Hand-over after the visit to a distributor of H0 construction models.

Their collectors want a motor grader with a rear ripper at 1:87, unpowered, to stand on a shelf or a layout. It must roll, and its poses are set by hand: front wheels steered, frame bent, blade turned and lifted, ripper lifted.

**Volume:** 20,000 a year.

**Scale:** the real machines measure 6.2 m from front axle to tandem centre, 1.5 m between the tandem wheels, 4.3 m over the blade and 3.2 m in height. Hold these within 5%. The catalogue promises 115 to 125 mm overall, ripper raised.

**Feel:** at least 50 g.

**Movement**
- All six wheels stay on the ground when one rolls onto a 1.5 mm step.
- Steering at least 15° each way, frame at least 10°, blade at least 30° from square.
- Blade and ripper reach the ground and lift at least 3 mm clear of it.
- Every pose is set with a fingertip, under 3 N, and stays for years on the shelf.
- No oil or grease; it stains scenery.

**Handling:** people press on models. Allow 25 N on the cab roof, the nose or the middle of the engine hood.

**Price:** it sells at about €60, so it may cost us €12 boxed, tooling apart.

**Who makes it:** an ordinary model factory with its usual circle of suppliers. Between them they do photo-etching, resin and white-metal casting, plastic and rubber moulding, pressure die casting, stamping, turning, wire and spring work, cold heading, plating, spraying, pad printing and hand assembly. Catalogue houses supply small screws, washers, magnets, springs and bearings.

---

At 1:87 the real sizes become 71.3 mm from front axle to tandem centre, 17.2 mm between tandem wheels, 49.4 mm of blade and 36.8 mm of height. I set 71.0, 17.5, 48.0 and 35.6 mm. The tyres are 14.0 mm in diameter and 4.2 mm wide.

The 50 g decides the body. In ABS that is about 48 cm³ of solid plastic, which a machine that is mostly air can't hold, so it would need ballast. In zinc it is 7.5 cm³. The frames, hood, cab, tandems, axle, knuckles and drawbar are therefore zinc. White metal from rubber moulds would also be heavy, but those moulds wear out after some hundreds of shots. At 20,000 a year steel dies for hot-chamber casting make sense.

## Six wheels on the ground

Six wheels fixed in one frame would show daylight under some of them even on a flat shelf. I let each tandem beam rock on a pin midway between its wheels, and the front axle on a lengthwise pin in the nose. That gives three points of support. A 1.5 mm step tilts a tandem by asin(1.5/17.5) = 4.9°, and it has 7.6° before it meets the frame. The front axle needs 3.7° and has 12.2°.

Tandems that rock separately rule out axles running from side to side. Each rim is pressed on its own steel stub pin, which turns in the tandem or knuckle. The rim's hub can then be closed, so no metal shows. The bearing is 3.2 mm long with 0.05 mm of play, so a wheel can lean 0.9° in it. Its friction acts at 0.75 mm radius against the tyre's 7.0 mm, so the wheels roll rather than skid.

The front wheels turn on knuckles with king pins 7.5 mm from the middle. A tie rod joins their arms, and the arms stop against the axle at 20°.

## Joints that stay where they are put

Detents would hold a pose, but at the blade's turntable, 8.3 mm in radius, 5° steps are teeth 0.7 mm apart, and the blade could only stand at those steps. I use dry friction: plastic eyes moulded slightly small for their steel pins or cast studs. Nylon eyes are 0.03 mm under size and ABS bores 0.02 mm. The tie rod's eyes hold the steering, the upper links hold the ripper, and the turntable's bore holds the blade's angle. Friction joints also want no oil.

The frame hinge, between hood and cab, is different. One newton at the front axle, 61 mm ahead, is 61 N·mm. On the hinge's 1.5 mm radius that is 41 N of friction, which a plastic bush would have to keep up while it relaxes. I put a bought DIN 137 A M3 wave washer under the rear frame's lug instead. It is 0.4 mm thick and stands at least 0.65 mm high when free; the gap is 0.55 mm, so it always presses. The hinge is a shoulder rivet, because a screw would work loose with the bending. The lug's wings stop the bend at 16.3°.

The rivet also has to take a hand on the cab. The worst place is right above the hinge, 10 mm ahead of the tandem pivot: 25 × 61/71 = 21.5 N goes to the rear wheels, and 21.5 × 10 = 215 N·mm bends the hinge. If the 2.2 mm shank takes all of it, the stress is 215/1.05 = 205 MPa.

## Holding up the blade

The drawbar tilts at a joint behind the nose. Friction on a 1.5 mm cross pin there would act on a 0.75 mm radius against 25.7 mm to the blade, so each newton at the blade needs some 34 N at the pin. The two lift cylinders reach the drawbar almost above the blade, where friction counts nearly one for one. So they really telescope. A 1.0 mm spring wire slides in a nylon barrel, and two beads inside the mouth leave 0.95 mm for it. The hitch eye is crowned and loose, so the drawbar can tilt and roll while the barrels swivel in the saddle.

The drawbar stays zinc. Its bar meets a tail on the hitch lug 2.5 mm behind the pin, which ends the drop. With 3 N on the blade the bar carries 3 × 23.2 = 70 N·mm there. Over a section of 3.0 × 1.2 mm that is about 97 MPa; ABS stands about 45.

## Where the €12 goes

Painted zinc would also do for the blade, turntable, saddle and rims. But painting and masking cost a handling step each, and the turntable and saddle need clean snug bores. I mould these in yellow ABS that needs no paint. The ripper beam, links, cylinder barrels, collars and tie rod are yellow nylon, which fills thin eyes and bends before it breaks. Grille, side panels, stacks, interior and steering wheel are black ABS, the glazing is clear polystyrene, and the tyres are a moulded elastomer stretched over a rib on the rim.

One side panel fits both sides, and the wheels' stub pin also serves as the hitch pin. Pins and rivets are cold-headed steel or cut wire, nickel plated. Only the wave washer and four 1.7 × 5 tapping screws are bought from a catalogue.

The castings ask for draft, walls of about 1 mm and slides for whatever faces sideways. Their pivots are drilled afterwards. The hood and cab are shells open below and to the rear respectively. The mouldings ask for eyes along the pull or on slides. The lift barrel's slides open first, so that its beads can strip off the core pin.

## Putting it together

The ripper's rod, barrel, beam and links go on the rear frame first. The hood, with its grille, panels and stacks glued in, is screwed on from below. Then come the tandems with their wheels.

On the front frame I screw the saddle, pin the drawbar with its turntable and blade, pin the axle, push in the lift cylinders and press a collar on each rod. The frames are then riveted together over the washer. The rivet's tail is rolled in a well in the deck, so the cab has to follow: interior and glazing slide in from behind, the back is glued in, and one screw from below holds the cab.

## Against the brief

- **Scale sizes:** met; the largest error is about 3%, on blade and height.
- **Length:** met. With the ripper raised the model reaches 31.7 mm behind the tandem pivot and 84.0 mm ahead of it, 115.7 mm in all. I keep the wheel spacing true, so with a plain nose it would be 110 mm, 5 mm short. The nose therefore carries a push block 6 mm deep, as many real graders do: a plate 10 mm wide on a 3 mm neck, cast on the front frame. It adds a little zinc but no piece, and sits high enough for the axle pin to go in below it.
- **Mass:** to be tested; I estimate 59 g.
- **1.5 mm step:** met, with the angles above.
- **Steering, frame, blade angle:** met, at 20°, 16.3° and 40° each way.
- **Ground and 3 mm clear:** met. A square blade touches the floor at 7.3° of its 8° drop, and the ripper's upper ears sink 5.2 mm, from 14.1 to 8.9 mm, with 4.4 mm to go. The raised blade clears 3.5 mm at its lowest end when fully angled, the ripper 4.4 mm.
- **Under 3 N:** missed in part. I estimate 0.6 to 2.7 N for steering, frame, blade angle and ripper; the upper figure is too near the limit for a guess, so these joints have to be measured, and eased where they exceed it. Lifting the blade takes 3 to 4.7 N when new, nearly 7 N at its lowest, and swinging it aside 3.5 N. The beads must pinch the lift rods only a third as hard and the saddle must grip the trunnions a third less, which leaves 7/3 and 3.5 × 2/3, both 2.3 N; trial shots have to find the gap and bore that do so and still hold the blade once the plastic has relaxed. The model doesn't yet have these easier fits, and it can't be released without them.
- **Poses for years:** to be tested. The plastic eyes may relax to about half their grip.
- **No oil:** met; every joint runs dry.
- **25 N:** to be tested. Besides the hinge, a press over the tandems gives each pivot pin 12.5 × 6 = 75 N·mm, or 187 MPa in its 1.6 mm tip. On the nose, a cast king pin sees 12.5 × 4 = 50 N·mm, or 124 MPa. A press on the push block, 13 mm ahead of the axle, tips the tail up. If another hand holds the tandems down, the front wheels take 25 × 84/71 = 29.6 N. Each king pin then sees 14.8 × 4 = 59 N·mm, or 147 MPa, and the block's neck, 3.0 × 4.2 mm, sees 25 × 6 = 150 N·mm, or 17 MPa. A press on the middle of the hood, 6 mm behind the pivots, tips the nose up by about 6°, until the rear frame's ripper brackets meet the floor, before the tandems reach their stops. The press is then about 8 mm behind the pivots and the brackets' feet 20 mm, so these take 12.5 × 8/20 = 5 N each and belong in the test.
- **€12:** not costed. The unpainted mouldings, the shared panel and pin and the few bought parts serve it, but quotes for pieces, assembly and box have to be added up before release.

Some weak spots stay open. The snug fits need core pins, steel pins and the tie rod's cast studs held to about 0.01 mm, so the core pins are lapped in the trial shots and every model's joints are felt at the end. Casting alone won't hold the studs to that, so they must be sized afterwards and left unpainted. The beads' grip on the lift rods is the least certain of these fits. Sideways the blade has no stop of its own, and a push of 6 to 7 N may shift a collar or bend a trunnion; the front frame needs a stop that the drawbar meets first. The cab back has no rebate and relies on its glue; it needs one unless pull tests prove the joint. Some studs, and bores up to 8.5 mm deep, have no draft; I must add it unless the toolmaker can eject them without.

design.py (build123d, millimetres) builds the pieces and their assembly, and ends with product, the parts list, where each made piece names the folder of its shop programs. Its other words: bodies: what moves as one, the first standing still; joins: how the copies of a body hold; joints: a tree, each at 0 in the pose drawn; holds_by: the pair that keeps a setting, or hand, or load; lifted: off the floor for this move; stops: copies that meet at the end of a range; loops: pins that close a linkage; rolls: how it runs on the floor; order: each copy with the way it comes from, and how far; show: about six seconds of the product at work; along: threaded on before the wire is fixed; yearly: how many are made in a year; spec: the ratings, loads, sizes and flows of such a product; turn: leaves its place by turning. Part 1 of 2:

FILE: design.py
"""Die-cast motor grader, 1:87. x runs forward from the tandem pivot, y to the left, z up from the floor."""
from math import atan2, cos, degrees, dist, radians, sin, tan

from build123d import *


BEND, BLADE_ANGLE = 11.5, 16.5
TANDEM_ROCK, AXLE_ROCK, FULL_BEND, RIPPER_DROP = 7.6, 12.2, 16.3, 41  # degrees to the stops
BLADE_RISE, BLADE_DROP = 2, 8  # degrees of the drawbar to its stops; a square blade meets the floor at 7.3
DRAFT = 1
SIDES = (-1, 1)  # right, left

# Fits
PLAY, TIGHT, FIT = 0.05, 0.05, 0.1  # running bore; pressed seat; each side of a glued piece
SNUG, SNUG_ABS = 0.03, 0.02  # a nylon or ABS eye that keeps a pose; its core pin is lapped to the feel in the trial shots

# Pins and rivets
RIVET_D, LEAF = 1.0, 1.1  # the shank fills its hole in bracket or fork; thickness of an eye
EYE_HOLE, SHORT_GRIP, LONG_GRIP = RIVET_D + PLAY, 2 * LEAF + 0.1, 3.0
# Head, then diameter and length of each step. A knurl stands 0.1 over, so a tip passes its journal's bearing; the shoulder ends the pressing
WHEEL_PIN = (2.1, (1.5, 3.35), (1.1, 1.8))
PIVOT_PIN = (2.4, (2.0, 2.7), (1.6, 4.0))
AXLE_PIN = (1.9, (1.3, 2.5), (1.2, 7.5))  # knurled under its head, which ends the pressing
WHEEL_BORE, PIVOT_BORE, AXLE_HOLE, PIN_HEAD = WHEEL_PIN[1][0] + PLAY, PIVOT_PIN[1][0] + PLAY, AXLE_PIN[2][0] + PLAY, 0.45
PEG_D, PEG_HOLE, STACK_PEG, STACK_HOLE = 1.2, 1.4, 1.5, 1.7  # glued pegs
ROD_D, ROD_BEND, ROD_LEAD, ROD_BORE = 1.0, 1.5, 0.15, 1.1  # the ripper's rod runs free in its bore
SCREW_HOLE, SCREW_PILOT, PILOT_DEPTH, SCREW_FLOOR = 1.9, 1.55, 4.4, 1.2  # the pilot is cored for zinc, 0.9 of the screw

# Wheels
TYRE_R, TYRE_W, LUGS = 7.0, 4.2, 26
RIM_R, RIM_W, HUB_BOLTS = 4.0, 4.0, 10
RIB_R, TYRE_BORE = 4.3, 7.8  # the tyre is stretched over a rib
TRACK, TANDEM_PITCH, FRONT_X = 12.0, 17.5, 71.0  # half track to the middle of the tyre
FRONT_INSET = 0.5  # the front track is narrower
HUB_IN, END_PLAY = 7.1, 0.15
RIM_SEAT = HUB_IN + WHEEL_PIN[1][1]  # the rim is pressed home on the pin's shoulder
HUB_OUT, HUB_D = RIM_SEAT - END_PLAY, 3.2  # the bearing reaches into the back of the rim
TANDEM_OUT, TANDEM_CAP, TANDEM_H, TANDEM_SEAT = 9.0, 9.3, 5.4, 8.7
AXLE_END, TANDEM_BOSS = TANDEM_SEAT - PIVOT_PIN[1][1], 3.6  # the pivot pin's shoulder seats on the axle housing
AXLE_BORE = (AXLE_END, AXLE_END - PIVOT_PIN[2][1] - 0.6)  # mouth and floor

# Rear frame
FRAME_Y, FRAME_Z, FRAME_X, FRAME_WALL = 6.5, (8.5, 11.3), (-18.4, 7.4), 1.2
BRACKET = [(-16.1, 11.3), (-21.9, 11.3, 1.4), (-21.4, 5.7), (-22.2, 5.0, 1), (-22.1, 2.1, 1.9), (-17.6, 2.1, 2.6), (-16.1, 8.5)]
FRAME_BOLTS = [(-16.9, 10.7), (-13.6, 10.7), (-15.2, 9.7), (-16.8, 9.1), (-13.6, 9.1)]
HINGE_X, HINGE_Z, HINGE_BOSS = 10.0, (5.6, 9.3, 16.2), 4.2  # underside of the lug, its top, seat of the rivet's rolled tail
WAVE_GAP = 0.55  # a DIN 137 A M3 washer is 0.4 thick and stands 0.65 high at least, so it always presses
HINGE_SHANK, HINGE_SHOULDER, HINGE_SEAT = 2.2, 3.0, 5.0  # the seat is wide for the rolling tool
FRAME_RIVET = (HINGE_SHANK, HINGE_Z[2] - HINGE_Z[1], (HINGE_SHOULDER, HINGE_Z[1] - HINGE_Z[0] + WAVE_GAP, 6.4))
HINGE_LUG = [(6.2, 4.0), (7.4, 4.0), (8.8, 3.1, 1), (10.6, 3.1, 1), (11.6, 3.7), (12.3, 3.7), (12.8, 1.4)]  # its wings stop the bend
SCREW_X = (-13.0, 4.2)

# Hood
HOOD_X, HOOD_Y, HOOD_TOP, HOOD_WALL = (-19.4, 7.4), 5.8, (23.4, 25.0), 1.0
HOOD_SLOPE = (HOOD_TOP[1] - HOOD_TOP[0]) / (HOOD_X[1] - HOOD_X[0])
HOOD_BOLTS = [(-18.2, 19.2), (-18.9, 18.4), (-18.2, 17.6), (-18.9, 16.1), (-18.2, 15.0), (-18.8, 13.6), (-16.7, 13.4), (-18.3, 11.9),
              (-17.2, 11.9), (-15.1, 11.9), (-14.0, 11.9), (-14.0, 12.9), (-13.9, 13.8), (-14.3, 15.0), (-14.3, 17.7), (-14.4, 19.3)]
LOUVRES = [(-11.8, 11.9, 8), (-11.8, 16.3, 2), (-11.8, 19.7, 2), (-10.3, 16.7, 8), (-8.9, 16.7, 8), (-7.4, 16.7, 8)]  # x, lowest z, count
LOUVRE_PITCH, SEAM_X = 0.5, -13.3
TOP_RAILS, SIDE_RAILS, LATCHES = [(-12.8, -6.2), (-4.5, 6.6)], [(-15.5, 13.0, 19.8), (-5.8, 18.0, 23.4)], (-12.0, -4.1)
GRILLE_Y, GRILLE_Z, GRILLE_SEAT = 5.0, (12.0, 22.7), 0.5
PANEL_Z, PANEL_PEGS = 14.0, (-7.0, 5.0)
PANEL_PLAN = [(-11.5, -1), (-11.5, 1.1, 0.5), (-3.0, 3.2, 4), (5.4, 3.2, 2), (8.2, 1.0, 0.6), (8.2, -1)]
PANEL_FACE = [(-10.6, -1.9, 0.5), (-3, -2.55, 4), (7.3, -2.55, 0.8), (7.3, 2.55, 0.8), (-3, 2.55, 4), (-10.6, 1.9, 0.5)]
INTAKE, EXHAUST = (-3.6, 2.8, 24.1), (3.6, 2.8, 24.6)

# Ripper
UPPER_PIVOT, LOWER_PIVOT = (-20.2, 9.4), (-20.2, 4.2)
UPPER_EAR, LOWER_EAR, RAM_EAR, EYE_R = (-26.4, 14.1), (-25.5, 9.0), (-24.4, 15.5), 1.2
LINK_Y, FORK_GAP = FRAME_Y - 1.5 * LEAF - PLAY, LEAF + 2 * PLAY
UPPER_LINK = (dist(UPPER_PIVOT, UPPER_EAR), 1.0, EYE_R, (EYE_HOLE, RIVET_D - SNUG))  # length, depth, eyes, holes; the snug one keeps the ripper up
LOWER_LINK = (dist(LOWER_PIVOT, LOWER_EAR), 1.7, EYE_R, (EYE_HOLE, EYE_HOLE))
CROSS_TUBE = 2.8  # joins the arms of the lower link
BEAM_EYES = [(UPPER_EAR, LINK_Y, RIVET_D - SNUG), (RAM_EAR, 0, RIVET_D - SNUG), (LOWER_EAR, LINK_Y, RIVET_D)]  # plain pins above, rivets below
SHANKS, SHANK_PITCH, SHANK_W, HOOK_W = 5, 5.6, 1.3, 1.0
TOOL_BAR = [(-29.6, 8.3, 0.7), (-27.2, 8.5, 0.6), (-27.2, 10.9, 0.6), (-29.6, 10.9, 0.3)]
HOOK = [(-29.5, 10.0), (-30.0, 12.7, 1.2), (-28.8, 13.7, 0.8), (-27.7, 13.6, 0.2), (-27.7, 12.9, 0.2), (-28.8, 12.4, 0.6), (-28.6, 10.0)]
SHANK = [(-29.0, 9.5), (-30.9, 9.5), (-31.0, 8.0, 0.5), (-30.5, 7.5), (-29.5, 4.4, 1.2), (-26.5, 4.5, 0.1), (-26.6, 5.1, 0.2), (-28.4, 5.8, 0.8), (-29.0, 7.6)]
RAM_FOOT, RAM_LEAN, RAM_D = (-22.2, 8.0), 3, 2.6  # the foot stands back so that its drill passes the bracket
RAM_LUG = (-1.6, -3.5)
RAM_MOUTH, RAM_TOP, RAM_ROD, RAM_STROKE = 5.5, 13.8, 8.6, 3.95  # along the cylinder from its foot
RAM = Pos(RAM_FOOT[0], 0, RAM_FOOT[1]) * Rot(0, RAM_LEAN, 0)
RIPPER_ROD = (RAM_ROD, -RAM_LUG[1], 0)

# Front frame
BEAM_Y, WEB_Y, BEAM_UNDER = 2.0, 1.7, 19.7
AXLE_W, AXLE_BOSS = 3.0, 3.6
NOTCH_X = (FRONT_X - AXLE_BOSS / 2 - 0.1, FRONT_X + AXLE_BOSS / 2 + 0.1)
NOSE_BACK, NOSE_X, AXLE_Z, LEDGE = 67.9, 78.0, 9.8, (2.3, 5.2)
BEAM = [(18.5, 15.5), (18.5, 9.1), (20.2, 9.1, 2), (34.6, BEAM_UNDER, 5), (61.2, BEAM_UNDER, 1.5), (NOSE_BACK, 15.2), (NOSE_BACK, 8.2), (NOTCH_X[0], 8.2),
        (NOTCH_X[0], 13.6, 0.4), (70.0, 14.1, 0.4), (71.6, 11.8), (NOTCH_X[1], 11.8), (NOTCH_X[1], 8.4), (NOSE_X, 8.4, 0.5), (NOSE_X, 20.7, 0.6),
        (62.4, 23.4, 10), (32.2, 22.9, 9), (24.0, 15.5)]
BEAM_PANEL = [(23.0, 12.2), (34.3, 20.5, 5), (61.4, 20.5, 1.5), (NOTCH_X[1], 14.4), (NOTCH_X[1], 19.2, 0.3), (62.3, 22.6, 3), (32.5, 22.1, 8), (23.0, 13.5)]
NOSE_BOSS = ([(61.8, 21.0), (63.2, 22.0), (72.0, 19.0), (72.0, 16.4), (67.6, 15.7)], [(64.4, 19.2), (64.5, 20.7), (71.3, 18.3), (71.3, 17.3), (67.6, 16.8)])
PUSH_PLATE, PUSH_Y = [(NOSE_X + 4.4, 12.0), (NOSE_X + 6, 12.0, 0.6), (NOSE_X + 6, 17.0, 0.6), (NOSE_X + 4.4, 17.0)], 5.0  # above the axle pin's way in
HOUSING, HOUSING_Y = [(13.2, 15.5), (13.2, 7.5, 0.8), (19.2, 7.5, 2.8), (19.2, 15.5)], 4.6
CAB_SCREW, CAB_POST = (16.1, 12.2), 3.4  # the cab's post reaches down into the housing
HOUSING_CORE = ([(CAB_SCREW[0] + x, y, 0.6) for x, y in ((-1.9, -2.6), (1.9, -2.6), (1.9, 2.6), (-1.9, 2.6))], 7, CAB_SCREW[1] - SCREW_FLOOR)
DECK_X, DECK_Y, DECK_Z = (10.2, 25.1), 7.5, (15.1, 16.8)

# Steering; the knuckles lie inside the wheels
KING_Y, KING_Z, KING_D = 7.5, (TYRE_R + HUB_D / 2, 10.1), 1.6  # underside and top of the axle's eye
STEER_ARM, HORN, ARM_W, ARM_H, ARM_STUD, STEER = 3.5, 2.5, 2.4, 1.2, 1.2, 20
KNUCKLE_Y = (HUB_IN - FRONT_INSET - KING_Y, HUB_OUT - FRONT_INSET - KING_Y)
TIE_ROD = (2 * KING_Y, 1.2, 1.3, (ARM_STUD - SNUG,) * 2)  # its snug eyes keep the steering

# Cab
CAB_Y, CAB_FRONT, EAVES, CAB_WALL = (7.4, 8.4), (25.1, 26.3), 33.6, 1.0  # at the deck and at the eaves
ROOF_X, ROOF_Y, ROOF_Z = (9.4, 28.8), 8.8, 35.6
FLOOR_Z, CEILING, KNEE_Z, GLASS = 17.6, 34.8, 27.0, 0.85
CAB_DRAFT, MAT_Z = 1.4, 19.0  # the inside narrows toward the front; top of the floor mat
BACK_X, BACK_WALL = (11.4, 11.3, 10.3), 1.15  # inside of the back at floor, knee and ceiling
SIDE_WINDOWS = [[(13.6, 18.9), (15.9, 18.9), (16.1, 32.6), (13.8, 32.6)], [(17.5, 19.0), (23.6, 19.0), (24.1, 26.5), (17.6, 26.5)],
                [(17.6, 27.7), (24.2, 27.7), (24.6, 32.6), (17.7, 32.6)]]
DOOR = [(16.6, 18.0), (24.6, 18.0), (25.7, 33.3), (16.8, 33.3)]
CAB_PEG, CAB_PEG_D = (22.0, 5.9), 1.6  # locate the cab on the deck
COLUMN = (21.6, 0, 24.5)  # seat of the steering wheel
WHEEL_TILT = Pos(-0.3, 0, 2.2) * Rot(0, -20, 0)

# Blade gear
HITCH_X, HITCH_GAP, HITCH_LUG, HITCH_TAIL = 65.7, (11.8, 13.6), 0.8, 63.2  # the drawbar swings on a pin between two lugs
HITCH_Z, HITCH_HEAD = sum(HITCH_GAP) / 2, HITCH_GAP[1] - WHEEL_PIN[1][1]  # its centre, and the seat of the pin's head
CIRCLE_X, PLATE_R, PLATE_Z = 42.4, 9.3, (12.1, 13.1)
RING_R, RING_H = 8.3, 1.4
RING_SEAT, CROSS_BEAM = 5.2, 0.6  # recess for the rivet's head
DRAG_SHANK, DRAG_SHOULDER = 1.2, 2.0  # the circle is snug on the shoulder
DRAG_RIVET = (DRAG_SHANK, PLATE_Z[1] + CROSS_BEAM - PLATE_Z[0], (DRAG_SHOULDER, LEAF + PLAY, 3.2))
SWING, STOP_R, STOP_W, STOP_ARC = 40, 6.0, 1.6, 10  # a curved lug in a slot stops the circle
ARM_Y, ARM_FACE = (6.3, 7.9), -4.2
ARM = [(ARM_FACE, 11.9), (-6.6, 11.9, 2), (-8.4, 9.3, 3), (-7.4, 4.1, 2), (ARM_FACE, 4.1)]
ARM_ROOT = [(-5.3, 11.8), (-5.3, 10.1), (0, 10.1), (1.5, 10.8), (1.5, 11.8)]  # ties an arm to the ring
TIP_BRACKET = [(-7.2, 11.9), (-9.8, 11.9, 0.6), (-13.3, 9.3, 1.1), (-11.8, 7.9, 0.8), (-7.2, 8.4)]
BLADE_Y, BLADE_Z, BLADE_RAILS = 24.0, (3.2, 9.9), (5.0, 7.9)
LIFT_X, LIFT_Y, LIFT_Z, LIFT_LEAN = 43.5, 7.7, 21.9, 4
LIFT_D, LIFT_MOUTH, LIFT_TOP = 2.4, -5.4, 9.9  # along the barrel from its trunnion
ROD_TOP, BORE_TOP = 2.0, 3.1  # the rod's end and the bore's
LIFT_BORE, LIFT_FLATS = 1.2, ROD_D + PLAY  # two flats along the bore guide the rod
BEAD_D, BEAD_AT, BEAD_GAP = 1.0, 0.25, ROD_D - TIGHT  # a bead on each flat, just inside the mouth, pinches the drawn wire and keeps the blade up
SLEEVE_X, SLEEVE_STEP, TRUNNION_D, TRUNNION_END = (37.7, 41.8), 38.9, (2.0, 1.6), 36.2  # the trunnion runs on its root and is snug behind the step
SADDLE_X, SADDLE_UNDER = (36.6, 39.6), 14.9
SADDLE_SCREW = (42.1, 18.0)  # into a pad under the beam, between the cylinders
LUG_X, LUG_Z, LUG_HOLE, COLLAR_X, ROD_TAIL = (39.7, 41.2), 14.5, 1.3, 38.4, 37.6
LIFT_DROP = (LIFT_Z - LUG_Z) / cos(radians(LIFT_LEAN))  # from the trunnion to the rod's corner
LIFT_ROD = (LIFT_DROP + ROD_TOP, LIFT_X - LIFT_DROP * sin(radians(LIFT_LEAN)) - ROD_TAIL, LIFT_LEAN)

CUT, KEEP = Mode.SUBTRACT, Mode.INTERSECT


def prism(axis, corners, start, end, taper=0, edge=0, both=False, mode=Mode.ADD):
    """Extrudes corners (u, v) or (u, v, radius) along an axis. Taper narrows it toward the end; edge rounds the rim there, or at both ends."""
    u, v, w = {"x": ((0, 1, 0), (0, 0, 1), (1, 0, 0)), "y": ((1, 0, 0), (0, 0, 1), (0, 1, 0)), "z": ((1, 0, 0), (0, 1, 0), (0, 0, 1))}[axis]
    plane = Plane(Vector(w) * start, x_dir=u, z_dir=Vector(w) * (end - start))
    spots = [Vector(c[0], c[1] * plane.y_dir.dot(Vector(v))) for c in corners]
    turn = sum(a.cross(b).Z for a, b in zip(spots, spots[1:] + spots[:1]))
    with BuildSketch(plane) as outline:
        Polygon(*(spots if turn > 0 else spots[::-1]), align=None)
        for spot, corner in zip(spots, corners):
            if len(corner) > 2:
                fillet(outline.vertices().sort_by_distance(spot)[0], corner[2])
    with BuildPart() as feature:
        extrude(outline.sketch, abs(end - start))
        if taper:
            draft(feature.faces().sort_by(Axis(plane.origin, plane.z_dir))[1:-1], plane, taper)
        if edge:
            caps = feature.faces().sort_by(Axis(plane.origin, plane.z_dir))
            fillet([*caps[-1].edges(), *(caps[0].edges() if both else [])], edge)
    return add(feature.part, mode=mode)


def rect(u0, u1, v0, v1, r=0):
    return rounded([(u0, v0), (u1, v0), (u1, v1), (u0, v1)], r)


def rounded(corners, r):
    return [(*c, r) for c in corners] if r else corners


def mirrored(half):
    """A whole outline from its half with u above 0."""
    return half + [(-c[0], *c[1:]) for c in reversed(half)]


def pin(start, end, d, edge=0, taper=0, mode=Mode.ADD):
    """A round boss or hole between two points; taper narrows it toward its far end."""
    length, foot = dist(start, end), (Align.CENTER, Align.CENTER, Align.MIN)
    with BuildPart(Plane(start, z_dir=Vector(end) - Vector(start))) as feature:
        if taper:
            Cone(d / 2, d / 2 - length * tan(radians(taper)), length, align=foot)
        else:
            Cylinder(d / 2, length, align=foot)
        if edge:
            fillet(feature.edges().filter_by(GeomType.CIRCLE).sort_by_distance(end)[0], edge)
    return add(feature.part, mode=mode)


def cross_pin(at, y0, y1, d, **more):
    return pin((at[0], y0, at[1]), (at[0], y1, at[1]), d, **more)


def upright(x, y, z0, z1, d, **more):
    return pin((x, y, z0), (x, y, z1), d, **more)


def pilot(x, z, mode=CUT):
    """The cored hole of a screw that comes from below."""
    return upright(x, 0, z, z + PILOT_DEPTH, SCREW_PILOT, taper=DRAFT / 2, mode=mode)


def stud(x, z0, z1, d, spread):
    """A cast stud through an eye that ends at z1; its end is spun over after fitting."""
    head, high = 1.45 * d, 0.25 * d if z1 > z0 else -0.25 * d
    upright(x, 0, z0, z1 + (0 if spread else 0.98 * high * (head / d) ** 2), d)
    if spread:
        upright(x, 0, z1, z1 + high, head, edge=0.12 * d)


def bolts(spots, way, d=0.7):
    """Domed bolt heads that stand on a face which looks along way."""
    head = pin((0, 0, -0.15), (0, 0, 0.4 * d), d, edge=0.3 * d, mode=Mode.PRIVATE)
    with Locations(*(Plane(s, z_dir=way) for s in spots)):
        add(head)


def turned(corners, mode=Mode.ADD):
    """Revolves corners (r, z) or (r, z, radius) about z."""
    with BuildSketch(Plane.XZ) as section:
        Polygon(*(c[:2] for c in corners), align=None)
        for c in corners:
            if len(c) > 2:
                fillet(section.vertices().sort_by_distance((*c[:2], 0))[0], c[2])
    return revolve(section.sketch, Axis.Z, mode=mode)


def hood_top(x):
    return HOOD_TOP[0] + (x - HOOD_X[0]) * HOOD_SLOPE


def cab_at(sizes, z):
    """The cab's half width or front at a height."""
    return sizes[0] + (sizes[1] - sizes[0]) * (z - DECK_Z[1]) / (EAVES - DECK_Z[1])


def make_tyre():
    w = TYRE_W / 2
    with BuildPart() as tyre:
        half = [(RIB_R, 0.4), (TYRE_BORE / 2, 0.55), (TYRE_BORE / 2, w - 0.15), (5.2, w, 2), (6.8, w - 0.15, 0.6), (TYRE_R, 0.8)]  # groove for the rim's rib
        turned([(c[0], -c[1], *c[2:]) for c in reversed(half)] + half)
        gap = prism("y", [(6.5, 0), (6.45, 1.3), (5.8, w + 0.1), (7.5, w + 0.1), (7.5, 0)], -0.35, 0.35, mode=Mode.PRIVATE)
        for side, stagger in ((0, 0), (180, 180 / LUGS)):
            with PolarLocations(0, LUGS, stagger + 90 / LUGS):
                add(gap, rotation=(side, 0, 0), mode=CUT)
    return tyre.part


def make_rim():
    w, boss, (tip, deep) = RIM_W / 2, RIM_SEAT - TRACK, WHEEL_PIN[2]
    bore = (tip - 0.01) / 2  # the knurl does the gripping
    dish = [(0, 1.15), (0.95, 1.15, 0.25), (1.05, 0.75), (2.25, 0.75, 0.2), (2.35, 0.25), (2.7, 0.25), (3.0, 1.45, 0.2), (3.35, 1.6), (3.45, w, 0.15), (RIM_R, w, 0.2)]
    back = [(RIM_R, 0.55), (RIB_R, 0.4), (RIB_R, -0.4), (RIM_R, -0.55), (RIM_R, -w, 0.2), (3.0, -w), (2.9, -0.8), (1.75, -0.8), (1.6, boss),
            (bore, boss), (bore, boss + deep + 0.1), (0, boss + deep + 0.1)]  # rib, boss and blind bore
    with BuildPart() as rim:
        turned(dish + back)
        bolts([p.position + (0, 0, 0.75) for p in PolarLocations(1.65, HUB_BOLTS)], (0, 0, 1), 0.5)
    return rim.part


def pin_section(head, first, second):
    r, r1, r2, step, end = head / 2, first[0] / 2, second[0] / 2, -first[1], -first[1] - second[1]
    return [(0, PIN_HEAD), (r - 0.15, PIN_HEAD), (r, PIN_HEAD - 0.15), (r, 0), (r1, 0), (r1, step), (r2, step), (r2, end + 0.15), (r2 - 0.12, end), (0, end)]


def make_pin(*sizes):
    """A headed pin in two steps; its knurl is drawn smooth."""
    with BuildPart() as part:
        turned(pin_section(*sizes))
    return part.part


def ripper_pin_section():
    r = RIVET_D / 2
    return [(0, 0), (r - 0.1, 0), (r, -0.1), (r, 0.1 - LONG_GRIP), (r - 0.1, -LONG_GRIP), (0, -LONG_GRIP)]


def make_ripper_pin():
    """Flush in its fork; the knurl that bites the outer cheek is drawn smooth."""
    with BuildPart() as part:
        turned(ripper_pin_section())
    return part.part

def rivet_head(d, step=None):
    """The section above the shank: a dished head, or a step (shoulder, its length, head) under a flat head."""
    if not step:
        return [tuple(d * v for v in c) for c in ((0, 0.15), (0.25, 0.15, 0.4), (0.5, 0.33, 0.3), (0.85, 0.33, 0.22), (0.85, 0), (0.5, 0))]
    shoulder, length, head = step
    top = length + 0.3 * shoulder
    return [(0, top), (head / 2, top, 0.2), (head / 2, length), (shoulder / 2, length), (shoulder / 2, 0), (d / 2, 0)]


def make_rivet(d, grip, step=None):
    """A semi-tubular rivet with its tail rolled over."""
    tail = [(d * r, -grip - d * z, *(d * v for v in round_)) for r, z, *round_ in ((0.5, 0), (0.8, 0), (0.8, 0.25, 0.18), (0.38, 0.25, 0.2), (0.22, -0.2, 0.2), (0, -0.2))]
    with BuildPart() as rivet:
        turned(rivet_head(d, step) + tail)
    return rivet.part

def make_wave_washer():
    """DIN 137 A M3; its one wave fills the gap, but it is drawn flat."""
    with BuildPart() as washer:
        turned(rect(1.6, 3.0, 0, 0.4))
    return washer.part


def make_screw():
    """Pan-head tapping screw 1.7 x 5."""
    with BuildPart() as screw:
        turned([(0, 1.4), (1.1, 1.4), (1.6, 0.8), (1.6, 0), (0.85, 0), (0.85, -3.6), (0.15, -5), (0, -5)])
        with Locations((0, 0, 1.4)):
            Box(1.6, 0.35, 1.4, mode=CUT)
            Box(0.35, 1.6, 1.4, mode=CUT)
    return screw.part


def make_rear_frame():
    x, z = RAM_FOOT
    with BuildPart() as frame:
        prism("z", rect(*FRAME_X, 0, FRAME_Y), *FRAME_Z)
        prism("z", rect(FRAME_X[0] + FRAME_WALL, FRAME_X[1] - FRAME_WALL, -1, FRAME_Y - FRAME_WALL, 0.5), FRAME_Z[0], FRAME_Z[1] - SCREW_FLOOR, taper=2, edge=0.35, mode=CUT)  # hollow below
        with BuildPart() as bracket:  # its inner face has draft from the parting
            prism("y", BRACKET, FRAME_Y - LEAF, FRAME_Y)
            prism("x", [(FRAME_Y - LEAF + 0.07, 1), (FRAME_Y - LEAF, z), (FRAME_Y - LEAF + 0.04, 12), (FRAME_Y, 12), (FRAME_Y, 1)], -30, 0, mode=KEEP)
        prism("z", rect(FRAME_X[0], FRAME_X[0] + FRAME_WALL, -1, FRAME_Y - LEAF + 0.1), FRAME_Z[0], 6.0, taper=DRAFT)  # rear cross member
        prism("y", [(-2.2, 10.4), (-2.1, 4.9, 2), (2.1, 4.9, 2), (2.2, 10.4)], 0, AXLE_END)  # axle housing
        prism("y", rect(-5, 5, 10.4, FRAME_Z[1]), FRAME_Y, 8.2, edge=0.2)  # stops the tandem
        cross_pin((0, TYRE_R), FRAME_Y, AXLE_END, TANDEM_BOSS + 0.4, mode=CUT)
        prism("z", rect(1.5, FRAME_X[1] - 0.1, 2.1, 3.5), FRAME_Z[1] - 0.5, HINGE_Z[0], taper=DRAFT)  # rib from the axle housing to the hinge lug
        bolts([(u, FRAME_Y, v) for u, v in FRAME_BOLTS], (0, 1, 0))
        for pivot in (UPPER_PIVOT, LOWER_PIVOT):
            cross_pin(pivot, 0, FRAME_Y, RIVET_D, mode=CUT)
        cross_pin((0, TYRE_R), *AXLE_BORE, PIVOT_PIN[2][0] - TIGHT, mode=CUT)
        mirror(about=Plane.XZ)
        for end in HINGE_Z[:2]:
            prism("z", [(u, v, *r) for v, u, *r in mirrored([(v, u, *r) for u, v, *r in HINGE_LUG])], FRAME_Z[0], end, taper=DRAFT)
        prism("y", [(FRAME_X[0] + 0.2, z + 0.1), (x, z + 0.1), (x, z - 1.1), (FRAME_X[0] + 0.2, z - 1.8)], *RAM_LUG)  # carries the ripper's rod, below the upper rivet's anvil
        cross_pin(RAM_FOOT, *RAM_LUG, 2 * EYE_R)
        cross_pin(RAM_FOOT, *RAM_LUG, EYE_HOLE, mode=CUT)
        upright(HINGE_X, 0, *HINGE_Z[:2], HINGE_SHOULDER + PLAY, mode=CUT)
        for u in SCREW_X:
            upright(u, 0, *FRAME_Z, SCREW_HOLE, mode=CUT)
    return frame.part


def make_tandem():
    """Its outside looks toward +y."""
    inner = AXLE_END + 2 * PLAY
    with BuildPart() as tandem:
        reach = TANDEM_PITCH / 2 + TANDEM_H / 2
        prism("y", rect(-reach, reach, -TANDEM_H / 2, TANDEM_H / 2, 2.6), HUB_IN, TANDEM_OUT, taper=DRAFT, edge=0.3)
        cross_pin((0, 0), TANDEM_OUT, TANDEM_CAP, 4.6, edge=0.2)
        bolts([(p.position.X, TANDEM_CAP, p.position.Y) for p in PolarLocations(1.75, 12)], (0, 1, 0), 0.45)
        cross_pin((0, 0), HUB_IN, inner, TANDEM_BOSS, taper=2)
        cross_pin((0, 0), inner, TANDEM_SEAT, PIVOT_BORE, mode=CUT)
        cross_pin((0, 0), TANDEM_CAP + 0.3, TANDEM_SEAT, PIVOT_PIN[0] + 0.25, taper=2, mode=CUT)
        for x in (-TANDEM_PITCH / 2, TANDEM_PITCH / 2):  # wheel bearings
            cross_pin((x, 0), TANDEM_OUT, HUB_OUT, HUB_D, taper=2)
            cross_pin((x, 0), HUB_IN, HUB_OUT, WHEEL_BORE, mode=CUT)
    return tandem.part


def hood_room():
    """The inside of the hood."""
    x0, x1 = HOOD_X
    with BuildPart() as room:
        prism("z", rect(x0 + HOOD_WALL + GRILLE_SEAT, x1 - HOOD_WALL, HOOD_WALL - HOOD_Y, HOOD_Y - HOOD_WALL, 0.8), FRAME_Z[1], HOOD_TOP[1], taper=DRAFT)
        prism("y", [(x0, 0), (x1, 0), (x1, hood_top(x1) - 1.2), (x0, hood_top(x0) - 1.2)], -HOOD_Y, HOOD_Y, mode=KEEP)
        fillet(room.faces().sort_by(Axis.Z)[-1].edges(), 0.4)
    return room.part


def make_hood():
    (x0, x1), z0 = HOOD_X, FRAME_Z[1]
    roof = Pos(x0, 0, HOOD_TOP[0]) * Rot(0, -degrees(HOOD_SLOPE), 0) * Pos(-x0, 0, 0)
    with BuildPart() as hood:
        prism("y", [(x0, z0), (x1, z0), (x1 - 0.2, HOOD_TOP[1], 0.6), (x0, HOOD_TOP[0], 0.6)], 0, HOOD_Y)
        fillet(hood.faces().sort_by(Axis.Y)[-1].edges().sort_by(Axis.Z)[1:], 0.4)
        for a, b in TOP_RAILS:
            prism("y", [(a, hood_top(a) - 0.3), (a + 0.6, hood_top(a) + 0.95, 0.9), (b - 0.3, hood_top(b) + 0.9, 0.6), (b, hood_top(b) - 0.3)], 4.3, 5.2, edge=0.2, both=True)
        for x, low, high in SIDE_RAILS:
            prism("y", rect(x - 0.4, x + 0.4, low, high, 0.38), HOOD_Y, HOOD_Y + 0.55, edge=0.3)
        for x in LATCHES:
            prism("y", rect(x - 0.8, x + 0.8, 17.9, 19.3, 0.25), HOOD_Y, HOOD_Y + 0.4, edge=0.15)
            with Locations((x - 0.3, HOOD_Y + 0.4, 18.6), (x + 0.3, HOOD_Y + 0.4, 18.6)):
                Box(0.25, 0.3, 0.8, mode=CUT)
        bolts([(x, HOOD_Y, z) for x, z in HOOD_BOLTS], (0, 1, 0), 0.65)
        with Locations(*((x, HOOD_Y, z + k * LOUVRE_PITCH) for x, z, count in LOUVRES for k in range(count))):
            Box(1.1, 0.3, LOUVRE_PITCH / 2, mode=CUT)
        prism("y", rect(SEAM_X - 0.1, SEAM_X + 0.1, z0, HOOD_TOP[1]), HOOD_Y - 0.12, HOOD_Y, mode=CUT)
        prism("y", rect(-16.4, -16.2, 13.9, 20.0), HOOD_Y - 0.1, HOOD_Y, mode=CUT)  # edge of the door
        for x in PANEL_PEGS:
            cross_pin((x, PANEL_Z), 4, HOOD_Y, PEG_HOLE, mode=CUT)
        mirror(about=Plane.XZ)
        add(hood_room(), mode=CUT)
        for x, ahead, r in zip(SCREW_X, (2.0, 2.8), (1.9, 1)):  # screw posts, the front one joined to the wall
            prism("z", rect(x - 2, x + ahead, -2, 2, r), hood_top(x) - 0.8, z0, taper=DRAFT)
            pilot(x, z0)
        with Locations(roof):
            with Locations((SEAM_X, 0, 0)):
                Box(0.2, 2 * HOOD_Y, 0.24, mode=CUT)
            with Locations((-9.4, 0, 0)), GridLocations(1.9, 1.6, 2, 5), GridLocations(0.5, 0, 2, 1):  # vents
                Box(0.25, 1.3, 0.2, mode=CUT)
            with Locations((3.7, -1.3, 0)), GridLocations(0.45, 0, 3, 1):
                Box(0.2, 1.4, 0.2, mode=CUT)
            with Locations((-15.7, 3.3, 0)):  # filler hatch
                Box(1.8, 2.2, 0.2, mode=CUT)
        prism("x", rect(-GRILLE_Y, GRILLE_Y, *GRILLE_Z, 0.5), x0, x0 + GRILLE_SEAT, mode=CUT)
        upright(*INTAKE, INTAKE[2] + 2, 2.9, mode=CUT)
        prism("z", rect(EXHAUST[0] - 1, EXHAUST[0] + 1, EXHAUST[1] - 1, EXHAUST[1] + 1, 0.2), EXHAUST[2], EXHAUST[2] + 2, mode=CUT)
        for x, y, z in (INTAKE, EXHAUST):
            upright(x, y, z - 2, z, STACK_HOLE, mode=CUT)
    return hood.part


def make_grille():
    with BuildPart() as grille:
        prism("x", rect(FIT - GRILLE_Y, GRILLE_Y - FIT, GRILLE_Z[0] + FIT, GRILLE_Z[1] - FIT, 0.5), GRILLE_SEAT, -0.65, edge=0.3)
        with Locations(*((-0.65, 0, GRILLE_Z[0] + 1 + k * 0.8) for k in range(9))):  # slats
            Box(0.3, 2 * GRILLE_Y - 1.6, 0.4, mode=CUT)
        prism("x", rect(-1, 1, RAM_EAR[1] - 0.6, RAM_EAR[1] + 0.6, 0.3), 0, -1.05)  # stops the ripper's barrel level with its eye
    return grille.part


def make_side_panel():
    """Ribbed, and alike above and below, so that one moulding serves both sides."""
    with BuildPart() as panel:
        prism("z", [(x, y - 0.4, *r) for x, y, *r in PANEL_PLAN], -2.6, 2.6)
        for z in (-1.95, -0.65, 0.65, 1.95):
            prism("z", PANEL_PLAN, z - 0.5, z + 0.5, edge=0.3, both=True)
        prism("y", PANEL_FACE, 0, 4, mode=KEEP)
        prism("y", rect(-3.5, 3.6, -1.3, 1.3, 0.5), 0, 1.5, taper=2, mode=CUT)  # cored
        for x in PANEL_PEGS:
            cross_pin((x, 0), 0, -HOOD_WALL, PEG_D, edge=0.15)
    return panel.part


def make_intake():
    with BuildPart() as intake:
        turned([(0, -1.6), (STACK_PEG / 2, -1.6), (STACK_PEG / 2, 0), (1.35, 0), (1.42, 4.0), (2.05, 4.0, 0.15), (2.05, 4.7, 0.4), (1.1, 5.2, 2), (0, 5.2)])
    return intake.part


def make_exhaust():
    with BuildPart() as exhaust:
        with BuildLine(Plane.XZ) as path:
            FilletPolyline((0, 1), (0, 7.0), (-0.9, 9.6), radius=2)
        with BuildSketch(Plane.XY.offset(1)):
            Circle(0.72)
        sweep(path=path.line)
        prism("y", [(1.2, 7.2), (-2.4, 9.4), (-2.4, 11), (1.2, 11)], -1, 1, mode=CUT)  # slanted mouth
        prism("z", rect(-0.9, 0.9, -0.9, 0.9, 0.2), 0, 1.1, edge=0.15)
        upright(0, 0, 1.9, 2.7, 1.8, edge=0.15)
        upright(0, 0, 0, -1.6, STACK_PEG)
    return exhaust.part


def make_link(length, depth, eye_r, holes):
    with BuildPart() as link:
        with BuildSketch():
            Rectangle(length, depth, align=(Align.MIN, Align.CENTER))
            with Locations((0, 0), (length, 0)):
                Circle(eye_r)
            fillet([v for v in vertices() if abs(abs(v.Y) - depth / 2) < 1e-6], 0.8)
        extrude(amount=LEAF / 2, both=True)
        fillet(link.edges().filter_by(Axis.Z, reverse=True), 0.15)
        for x, d in zip((0, length), holes):
            upright(x, 0, -LEAF, LEAF, d, mode=CUT)
    return link.part


def make_lower_link():
    """Both arms on one tube, so that the beam can't twist."""
    arm, end = make_link(*LOWER_LINK), LINK_Y + LEAF / 2
    with BuildPart() as link:
        with Locations(*((0, 0, s * LINK_Y) for s in SIDES)):
            add(arm)
        upright(0, 0, -end, end, CROSS_TUBE)
        upright(0, 0, -end, end, EYE_HOLE, mode=CUT)
    return link.part


def make_ripper_beam():
    (ux, uz), (lx, lz), (rx, rz) = UPPER_EAR, LOWER_EAR, RAM_EAR
    ear = [(-28.3, 10.0), (ux - 1.0, uz + EYE_R, 1.0), (ux + EYE_R, uz + EYE_R, 1.1), (ux + 0.9, 11.2, 1), (lx + EYE_R, lz + 0.9, 1.1), (lx + EYE_R, lz - EYE_R, 1.1), (-29.1, lz - EYE_R), (-29.1, 10.0)]
    with BuildPart() as beam:
        prism("y", TOOL_BAR, 0, SHANKS * SHANK_PITCH / 2 + 0.6, edge=0.25)
        for k in range(SHANKS // 2 + 1):
            y = k * SHANK_PITCH
            prism("y", SHANK, y - SHANK_W / 2, y + SHANK_W / 2)
            prism("z", [(-29, y - 0.95), (-31.7, y - 0.95, 0.7), (-31.7, y + 0.95, 0.7), (-29, y + 0.95)], 8.9, 10.5, edge=0.3)  # shank holder
            prism("y", HOOK, y + (SHANK_PITCH - HOOK_W) / 2, y + (SHANK_PITCH + HOOK_W) / 2, edge=0.15, both=True)
        for way in (-1, 1):
            prism("y", ear, LINK_Y + way * FORK_GAP / 2, LINK_Y + way * LONG_GRIP / 2, edge=0.15)
        prism("y", [(-29.3, 10.6), (rx - 0.6, rz + 1.5, 1.1), (rx + 1.7, rz + 0.2, 1.1), (-27.4, 9.6)], 0, LONG_GRIP / 2, edge=0.15)  # tower for the cylinder
        prism("y", rect(rx - 1.6, rx + 3, 11, 18), 0, FORK_GAP / 2, mode=CUT)
        for hole, y, d in BEAM_EYES:
            cross_pin(hole, y - LONG_GRIP / 2, y + LONG_GRIP / 2, d, mode=CUT)
        split(bisect_by=Plane.XZ, keep=Keep.BOTTOM)
        mirror(about=Plane.XZ)
    return beam.part


def make_ripper_barrel():
    """Along z from the foot of its rod."""
    x, _, z = (RAM.inverse() * Pos(RAM_EAR[0], 0, RAM_EAR[1])).position
    with BuildPart() as barrel:
        turned([(0, RAM_MOUTH), (1.5, RAM_MOUTH, 0.3), (1.5, RAM_MOUTH + 0.9, 0.15), (RAM_D / 2, RAM_MOUTH + 0.9), (RAM_D / 2, RAM_TOP, 0.3), (0, RAM_TOP)])
        prism("y", [(0, z - EYE_R), (x - EYE_R, z - EYE_R, 1.15), (x - EYE_R, z + EYE_R, 1.15), (0, z + EYE_R)], -LEAF / 2, LEAF / 2)
        cross_pin((x, z), -LEAF, LEAF, EYE_HOLE, mode=CUT)
        upright(0, 0, RAM_MOUTH, RAM_ROD + RAM_STROKE, ROD_BORE, mode=CUT)
    return barrel.part


def make_rod(stem, leg, lean=0):
    """Wire with its stem up z and its leg toward -x, a little past square by lean."""
    with BuildPart() as rod:
        with BuildLine(Plane.XZ) as path:
            FilletPolyline((0, stem), (0, 0), (-leg * cos(radians(lean)), -leg * sin(radians(lean))), radius=ROD_BEND)
        with BuildSketch(Plane.XY.offset(stem)):
            Circle(ROD_D / 2)
        sweep(path=path.line)
        chamfer([f.edge() for f in rod.faces().filter_by(GeomType.PLANE)], ROD_LEAD)
    return rod.part


def cab_socket(mode=Mode.ADD):
    """Takes the cab's post and its screw."""
    x, z = CAB_SCREW
    upright(x, 0, DECK_Z[1], z, CAB_POST + 2 * FIT, taper=DRAFT, mode=mode)
    upright(x, 0, z, z - SCREW_FLOOR, SCREW_HOLE, mode=mode)

def make_front_frame():
    (low, high), root = HITCH_GAP, NOSE_BACK + 0.2
    tail = PLATE_Z[0] - (HITCH_X - HITCH_TAIL) * tan(radians(BLADE_DROP)) - 0.01
    with BuildPart() as frame:
        prism("y", BEAM, 0, BEAM_Y, taper=DRAFT, edge=0.2)
        prism("y", BEAM_PANEL, WEB_Y, BEAM_Y, mode=CUT)
        for y, corners in zip((WEB_Y, 3.1), NOSE_BOSS):
            with BuildSketch(Plane.XZ.offset(-y)):
                Polygon(*corners, align=None)
                fillet(vertices(), 0.4)
        loft()
        bolts([(73.4, BEAM_Y, 15.8), (73.4, BEAM_Y, 13.9)], (0, 1, 0))
        prism("y", rect(NOSE_X - 0.5, NOSE_X + 5, 12.4, 16.6), 0, 1.5, taper=DRAFT)  # neck of the push block
        prism("y", PUSH_PLATE, 0, PUSH_Y, taper=DRAFT, edge=0.2)
        prism("y", [(54.6, 20), (55.2, 17.9, 0.3), (60.3, 17.9, 0.3), (60.3, 20)], 0, 1.5, taper=DRAFT, edge=0.2)  # valve box
        prism("y", rect(SADDLE_X[1] + FIT, SADDLE_SCREW[0] + 1.9, SADDLE_SCREW[1], 20), 0, WEB_Y - 0.1)  # pad for the saddle
        prism("y", [(root, low - HITCH_LUG), (HITCH_TAIL, low - HITCH_LUG, 0.3), (HITCH_TAIL, tail), (HITCH_X - 1, low), (root, low)], 0, 1.8)  # its tail ends the blade's drop
        prism("y", [(root, HITCH_HEAD), (HITCH_X - 1.3, HITCH_HEAD), (HITCH_TAIL + 0.3, low - HITCH_LUG), (root, low - HITCH_LUG)], 0, 1.5)  # rib under it
        prism("y", [(root, high), (63.7, high, 0.2), (63.7, high + HITCH_LUG, 0.3), (root, high + HITCH_LUG)], 0, 1.8)
        prism("y", rect(64.4, root, high + HITCH_LUG, 18), 0, 1.3)
        prism("y", HOUSING, 0, HOUSING_Y, taper=DRAFT, edge=0.4)
        prism("y", [(16.6, 10.4, 0.2), (18.3, 12.9, 0.2), (18.3, 14.4, 0.2), (16.6, 14.4, 0.2)], HOUSING_Y - 0.8, HOUSING_Y, mode=CUT)
        prism("y", rect(HINGE_X, 13.6, 10.6, 15.5), 0, 1.4)
        with BuildPart() as deck:
            with BuildSketch(Plane.XZ):
                Polygon(*rect(DECK_X[0], DECK_X[1] + 0.15, DECK_Z[0] - 0.4, DECK_Z[1]), align=None)
            with BuildSketch(Plane.XZ.offset(-DECK_Y)):
                Polygon(*rect(DECK_X[0] + 0.2, DECK_X[1], DECK_Z[0] - 0.25, DECK_Z[1]), align=None)
            loft()
            fillet(deck.faces().sort_by(Axis.Y)[-1].edges(), 0.45)
        upright(*CAB_PEG, DECK_Z[1], DECK_Z[0] - 1, CAB_PEG_D + 2 * FIT, taper=DRAFT, mode=CUT)
        mirror(about=Plane.XZ)
        upright(HINGE_X, 0, *HINGE_Z[1:], HINGE_BOSS)
        upright(HINGE_X, 0, HINGE_Z[2], DECK_Z[0] + 0.2, HINGE_BOSS + 0.6, edge=0.25)
        upright(HINGE_X, 0, *HINGE_Z[1:], HINGE_SHANK, mode=CUT)
        upright(HINGE_X, 0, HINGE_Z[2], DECK_Z[1], HINGE_SEAT, mode=CUT)
        prism("z", *HOUSING_CORE, taper=2, edge=0.3, mode=CUT)
        cab_socket(CUT)
        pilot(*SADDLE_SCREW)
        upright(HITCH_X, 0, HITCH_HEAD, low, WHEEL_BORE, mode=CUT)  # the hitch pin passes the lower lug and is tight in the upper
        upright(HITCH_X, 0, high, high + WHEEL_PIN[2][1] + 0.6, WHEEL_PIN[2][0] - TIGHT, mode=CUT)
        pin((NOSE_BACK, 0, AXLE_Z), (NOSE_X, 0, AXLE_Z), AXLE_HOLE, mode=CUT)  # the axle pin comes from ahead
    return frame.part


def make_front_axle():
    (under, top), w = KING_Z, AXLE_W / 2
    stop = KING_Y - (ARM_W / 2 + w * sin(radians(STEER))) / cos(radians(STEER))  # steering arm or horn meets the end of the web
    with BuildPart() as axle:
        for end in (6.5, 11.5):
            prism("z", [(-w, -1), (w, -1), (w, KING_Y + w + 0.1, w - 0.1), (-w, KING_Y + w + 0.1, w - 0.1)], AXLE_Z, end, taper=DRAFT)
        prism("x", [(0, 7.4), (2, 7.4), (stop, 6.9), (stop, under), (10, under), (10, top), (3.7, top, 2), (2.3, 11.4), (0, 11.4)], -2, 2, mode=KEEP)
        prism("y", [(-2, 8.6), (-0.8, 8.9, 0.4), (-0.3, 11.5), (-2, 11.5)], *LEDGE, mode=CUT)  # ledge along its back
        upright(0, KING_Y, under, top, KING_D + PLAY, mode=CUT)
        mirror(about=Plane.XZ)
        pin((-AXLE_BOSS / 2, 0, AXLE_Z), (AXLE_BOSS / 2, 0, AXLE_Z), 3.0)
        pin((-2, 0, AXLE_Z), (2, 0, AXLE_Z), AXLE_HOLE, mode=CUT)
    return axle.part


def make_knuckle(side, spread=True):
    """About its king pin, which is cast on like the tie rod's stud; side is 1 on the left and -1 on the right."""
    inner, outer = (side * y for y in KNUCKLE_Y)
    r, w = HUB_D / 2, ARM_W / 2
    with BuildPart() as knuckle:
        cross_pin((0, TYRE_R), inner, outer, HUB_D - 0.1)
        prism("z", rect(-r, r, inner, side * r), TYRE_R, KING_Z[0], taper=DRAFT)
        prism("z", [(w, -w), (STEER_ARM + w, -w, w - 0.05), (STEER_ARM + w, w, w - 0.05), (w, w)], TYRE_R, TYRE_R + ARM_H, taper=DRAFT)
        prism("z", rect(-HORN, -w, -w, w, 0.15), TYRE_R, TYRE_R + ARM_H, taper=DRAFT)
        stud(0, KING_Z[0], KING_Z[1] + PLAY, KING_D, spread)
        stud(STEER_ARM, TYRE_R, TYRE_R - LEAF - 2 * PLAY, ARM_STUD, spread)
        cross_pin((0, TYRE_R), inner, outer, WHEEL_BORE, mode=CUT)
    return knuckle.part


def make_tie_rod():
    """It lies ahead of the axle, under the nose."""
    return make_link(*TIE_ROD)


def cab_section(z0, z1, inset):
    return mirrored([(cab_at(CAB_Y, z) - inset, z, 0.6) for z in (z0, z1)])


def cab_room():
    """The inside of the cab, open to the rear."""
    with BuildPart() as room:
        prism("x", cab_section(FLOOR_Z, CEILING, CAB_WALL), ROOF_X[0] - 0.1, ROOF_X[1], taper=CAB_DRAFT)
        prism("y", [(0, 10), *((cab_at(CAB_FRONT, z) - CAB_WALL, z) for z in (10, 40)), (0, 40)], -10, 10, mode=KEEP)
    return room.part


def make_cab():
    z0 = DECK_Z[1]
    with BuildPart() as cab:
        prism("y", [(10.5, z0), (CAB_FRONT[0], z0), (CAB_FRONT[1], EAVES), (9.7, EAVES), (10.5, KNEE_Z)], 0, 10)
        prism("x", [(0, z0), (CAB_Y[0], z0), (CAB_Y[1], EAVES), (0, EAVES)], 0, 30, mode=KEEP)
        with BuildPart() as door:
            prism("y", rounded(DOOR, 0.4), 7, 10)
            prism("x", [(0, z0), (CAB_Y[0] + 0.15, z0), (CAB_Y[1] + 0.15, EAVES), (0, EAVES)], 0, 30, mode=KEEP)
        prism("y", rect(10.5, 16.2, z0 + 0.1, z0 + 1.2, 0.4), 7, CAB_Y[0] + 0.3, edge=0.2)  # sill
        prism("y", rect(ROOF_X[0] + 0.2, ROOF_X[1] - 0.3, EAVES, EAVES + 0.7, 0.3), 8, ROOF_Y + 0.35, edge=0.25)  # drip rail
        for x0, x1 in ((14.0, 15.4), (16.2, 17.6)):  # roof catches
            prism("y", rect(x0, x1, 34.5, 35.0, 0.2), 8, ROOF_Y + 0.2, edge=0.15)
        prism("y", rect(11.8, 12.5, 26.0, 27.7, 0.3), 7.5, cab_at(CAB_Y, KNEE_Z) + 0.35, edge=0.2)  # door stop
        bolts([(11.8, cab_at(CAB_Y, 18.8), 18.8)], (0, 1, 0))
        for corners in SIDE_WINDOWS:
            prism("y", rounded(corners, 0.4), 5, 10, mode=CUT)
        upright(*CAB_PEG, z0, z0 - 1.3, CAB_PEG_D, taper=2, edge=0.2)
        mirror(about=Plane.XZ)
        upright(CAB_SCREW[0], 0, z0, CAB_SCREW[1], CAB_POST, taper=DRAFT)  # screw post
        pilot(*CAB_SCREW)
        prism("z", rect(*ROOF_X, -ROOF_Y, ROOF_Y, 0.6), EAVES, ROOF_Z, edge=0.45)
        add(cab_room(), mode=CUT)
        prism("x", cab_section(24.6, 32.8, 2.0), 23, 28, mode=CUT)  # windscreen
        for side in (-1, 1):  # toe windows
            prism("x", rect(side * 2.6, side * 5.4, 19.0, 23.6, 0.4), 23, 28, mode=CUT)
    return cab.part


def back_line(shift, low=FLOOR_Z, high=CEILING):
    """The cranked back of the cab, from below upward."""
    return [(x + shift, z) for x, z in zip(BACK_X, (low, KNEE_Z, high))]


def make_cab_back():
    face = BACK_X[0] - BACK_WALL
    with BuildPart() as back:
        prism("y", back_line(0) + back_line(-BACK_WALL)[::-1], -10, 10)
        prism("x", cab_section(FLOOR_Z + FIT, CEILING - 0.25, CAB_WALL + FIT + 0.03), 5, 15, mode=KEEP)  # room above for the gate's scar
        prism("x", rect(-3.5, 3.5, 18.1, 25.9, 0.8), face + 0.1, face - 0.9, taper=20, edge=0.2)  # air-conditioner cover
        rim, under = HINGE_X - 2.3, DECK_Z[1] + FIT
        prism("z", [(10.4, -2.3), (rim, -2.2, 2.1), (rim, 2.2, 2.1), (10.4, 2.3)], under, under + 0.7, edge=0.25)  # cap over the frame's hinge
        prism("x", rect(-1.9, 1.9, under, 18.5), 10.4, 9.6)
        for y in (-3.6, 3.6):  # lamps
            prism("x", rect(y - 1.2, y + 1.2, 33.1, 34.0, 0.3), 10, 9.05, edge=0.12)
        rivets = [(y, 18.4 + 1.5 * k) for y in (-4, 4) for k in range(6)] + [(y, 26.4) for y in (-2.4, -0.8, 0.8, 2.4)]
        bolts([(face - 0.04, y, z) for y, z in rivets], (-1, 0, 0), 0.45)
        for y in (-5.9, 5.9):  # hinges of the cover
            prism("x", rect(y - 0.3, y + 0.3, 21.4, 22.8, 0.25), face + 0.1, face - 0.4, edge=0.15)
        prism("x", rect(-5.4, 5.4, 27.6, 32.3, 0.5), 5, 15, mode=CUT)
    return back.part


def glass_body(inset):
    low, high = MAT_Z, CEILING - 0.6
    with BuildPart() as body:
        prism("y", back_line(inset, low, high) + [(cab_at(CAB_FRONT, z) - CAB_WALL - inset, z) for z in (high, low)], -10, 10)
        prism("x", cab_section(low - 2, high + 2, CAB_WALL + inset), ROOF_X[0], ROOF_X[1], taper=CAB_DRAFT, mode=KEEP)
        fillet([e for e in body.edges() if abs((e % 0.5).Z) > 0.9 and abs(e.center().Y) > 1 and e.center().X > COLUMN[0]], 1.3 - inset)
    return body.part


def make_glazing():
    """Four panes in one ring."""
    with BuildPart() as glazing:
        add(glass_body(FIT))
        add(glass_body(FIT + GLASS), mode=CUT)
    return glazing.part


def make_interior():
    """Floor mat, seat and console."""
    z0, z1 = FLOOR_Z, MAT_Z
    with BuildPart() as interior:
        prism("z", rect(BACK_X[0] + FIT, CAB_FRONT[0] - CAB_WALL - FIT / 2, -5.8, 5.8, 0.5), z0, z1)
        prism("x", rect(-7, 7, z0, CEILING), ROOF_X[0] - 1, ROOF_X[1], taper=CAB_DRAFT, mode=KEEP)
        prism("z", rect(13.0, 18.4, -2.8, 2.8, 0.8), z1, 23.0, taper=2, edge=0.5)
        prism("z", rect(13.2, 15.0, -2.5, 2.5, 0.7), 22.0, 29.5, taper=DRAFT, edge=0.4)
        prism("z", rect(COLUMN[0] - 1.65, COLUMN[0] + 1.65, -1.9, 1.9, 0.8), z1, COLUMN[2], taper=DRAFT, edge=0.2)
        prism("z", rect(14.3, 17.1, -1.5, 1.5, 0.5), z0, 21.7, taper=2, mode=CUT)
        upright(*COLUMN[:2], COLUMN[2], COLUMN[2] - 2, PEG_HOLE, mode=CUT)
    return interior.part


def make_steering_wheel():
    """."""
    with BuildPart() as wheel:
        with BuildSketch(Plane(WHEEL_TILT)):
            Circle(2.2)
            Circle(1.2, mode=CUT)
            Rectangle(1.0, 3.4)
        extrude(amount=0.55, dir=(0, 0, 1), both=True)
        upright(0, 0, 2.3, -2, PEG_D)
    return wheel.part


def make_saddle():
    with BuildPart() as saddle:
        prism("x", [(0, 22), (3.6, 22), (3.1, 19.2, 3), (2.9, SADDLE_UNDER, 1.5), (0, SADDLE_UNDER)], *SADDLE_X)  # cheek
        prism("x", [(3, 22.6), (LIFT_Y, 22.8), (LIFT_Y, 20.8), (3, 20.7)], 38.0, 40.4)  # lift arm
        prism("x", [(6.3, 21.3), (8.8, 20.9), (6.8, 18.5, 3), (6.4, 15.5, 0.8), (4.8, 15.5), (5.0, 18.7, 3)], 37.8, 39.3)  # lever
        prism("x", [(0, 15.5), (5.5, 15.5), (5.5, 17.0), (4.2, 17.0), (3.7, 17.8, 0.5), (0, 17.8)], 37.9, 39.1)  # link bar
        pin((40.7, 3.05, 21.9), (35.8, 3.05, 21.9), 2.2, edge=0.4)
        pin((38.5, 5.7, 16.5), (37.0, 5.7, 16.5), 1.6, edge=0.5)
        front, step, back = ((x, LIFT_Y, LIFT_Z) for x in (SLEEVE_X[1], SLEEVE_STEP, SLEEVE_X[0]))
        pin(step, front, 4.0, taper=DRAFT / 2)
        pin(step, back, 4.1, edge=0.3)
        pin(front, step, TRUNNION_D[0] + PLAY, mode=CUT)
        pin(step, back, TRUNNION_D[1] - SNUG_ABS, mode=CUT)
        mirror(about=Plane.XZ)
        pin((38, 0, 16.1), (35.9, 0, 16.1), 2.0, edge=0.5)
        prism("x", rect(-BEAM_Y - FIT, BEAM_Y + FIT, BEAM_UNDER, 25), 35, 42, mode=CUT)
        x, z = SADDLE_SCREW
        prism("z", [(SADDLE_X[1], -BEAM_Y), (x + 1.9, -BEAM_Y + 0.1, 1.5), (x + 1.9, BEAM_Y - 0.1, 1.5), (SADDLE_X[1], BEAM_Y)], z - SCREW_FLOOR, z)  # foot
        upright(x, 0, z - SCREW_FLOOR, z, SCREW_HOLE, mode=CUT)
    return saddle.part


def lift_bore():
    with BuildPart() as bore:
        upright(0, 0, LIFT_MOUTH, BORE_TOP, LIFT_BORE)
        Box(LIFT_BORE + 1, LIFT_FLATS, 2 * LIFT_TOP, mode=KEEP)
        for side in SIDES:
            y, z = side * (BEAD_GAP + BEAD_D) / 2, LIFT_MOUTH + BEAD_AT
            pin((-LIFT_BORE, y, z), (LIFT_BORE, y, z), BEAD_D, mode=CUT)
    return bore.part
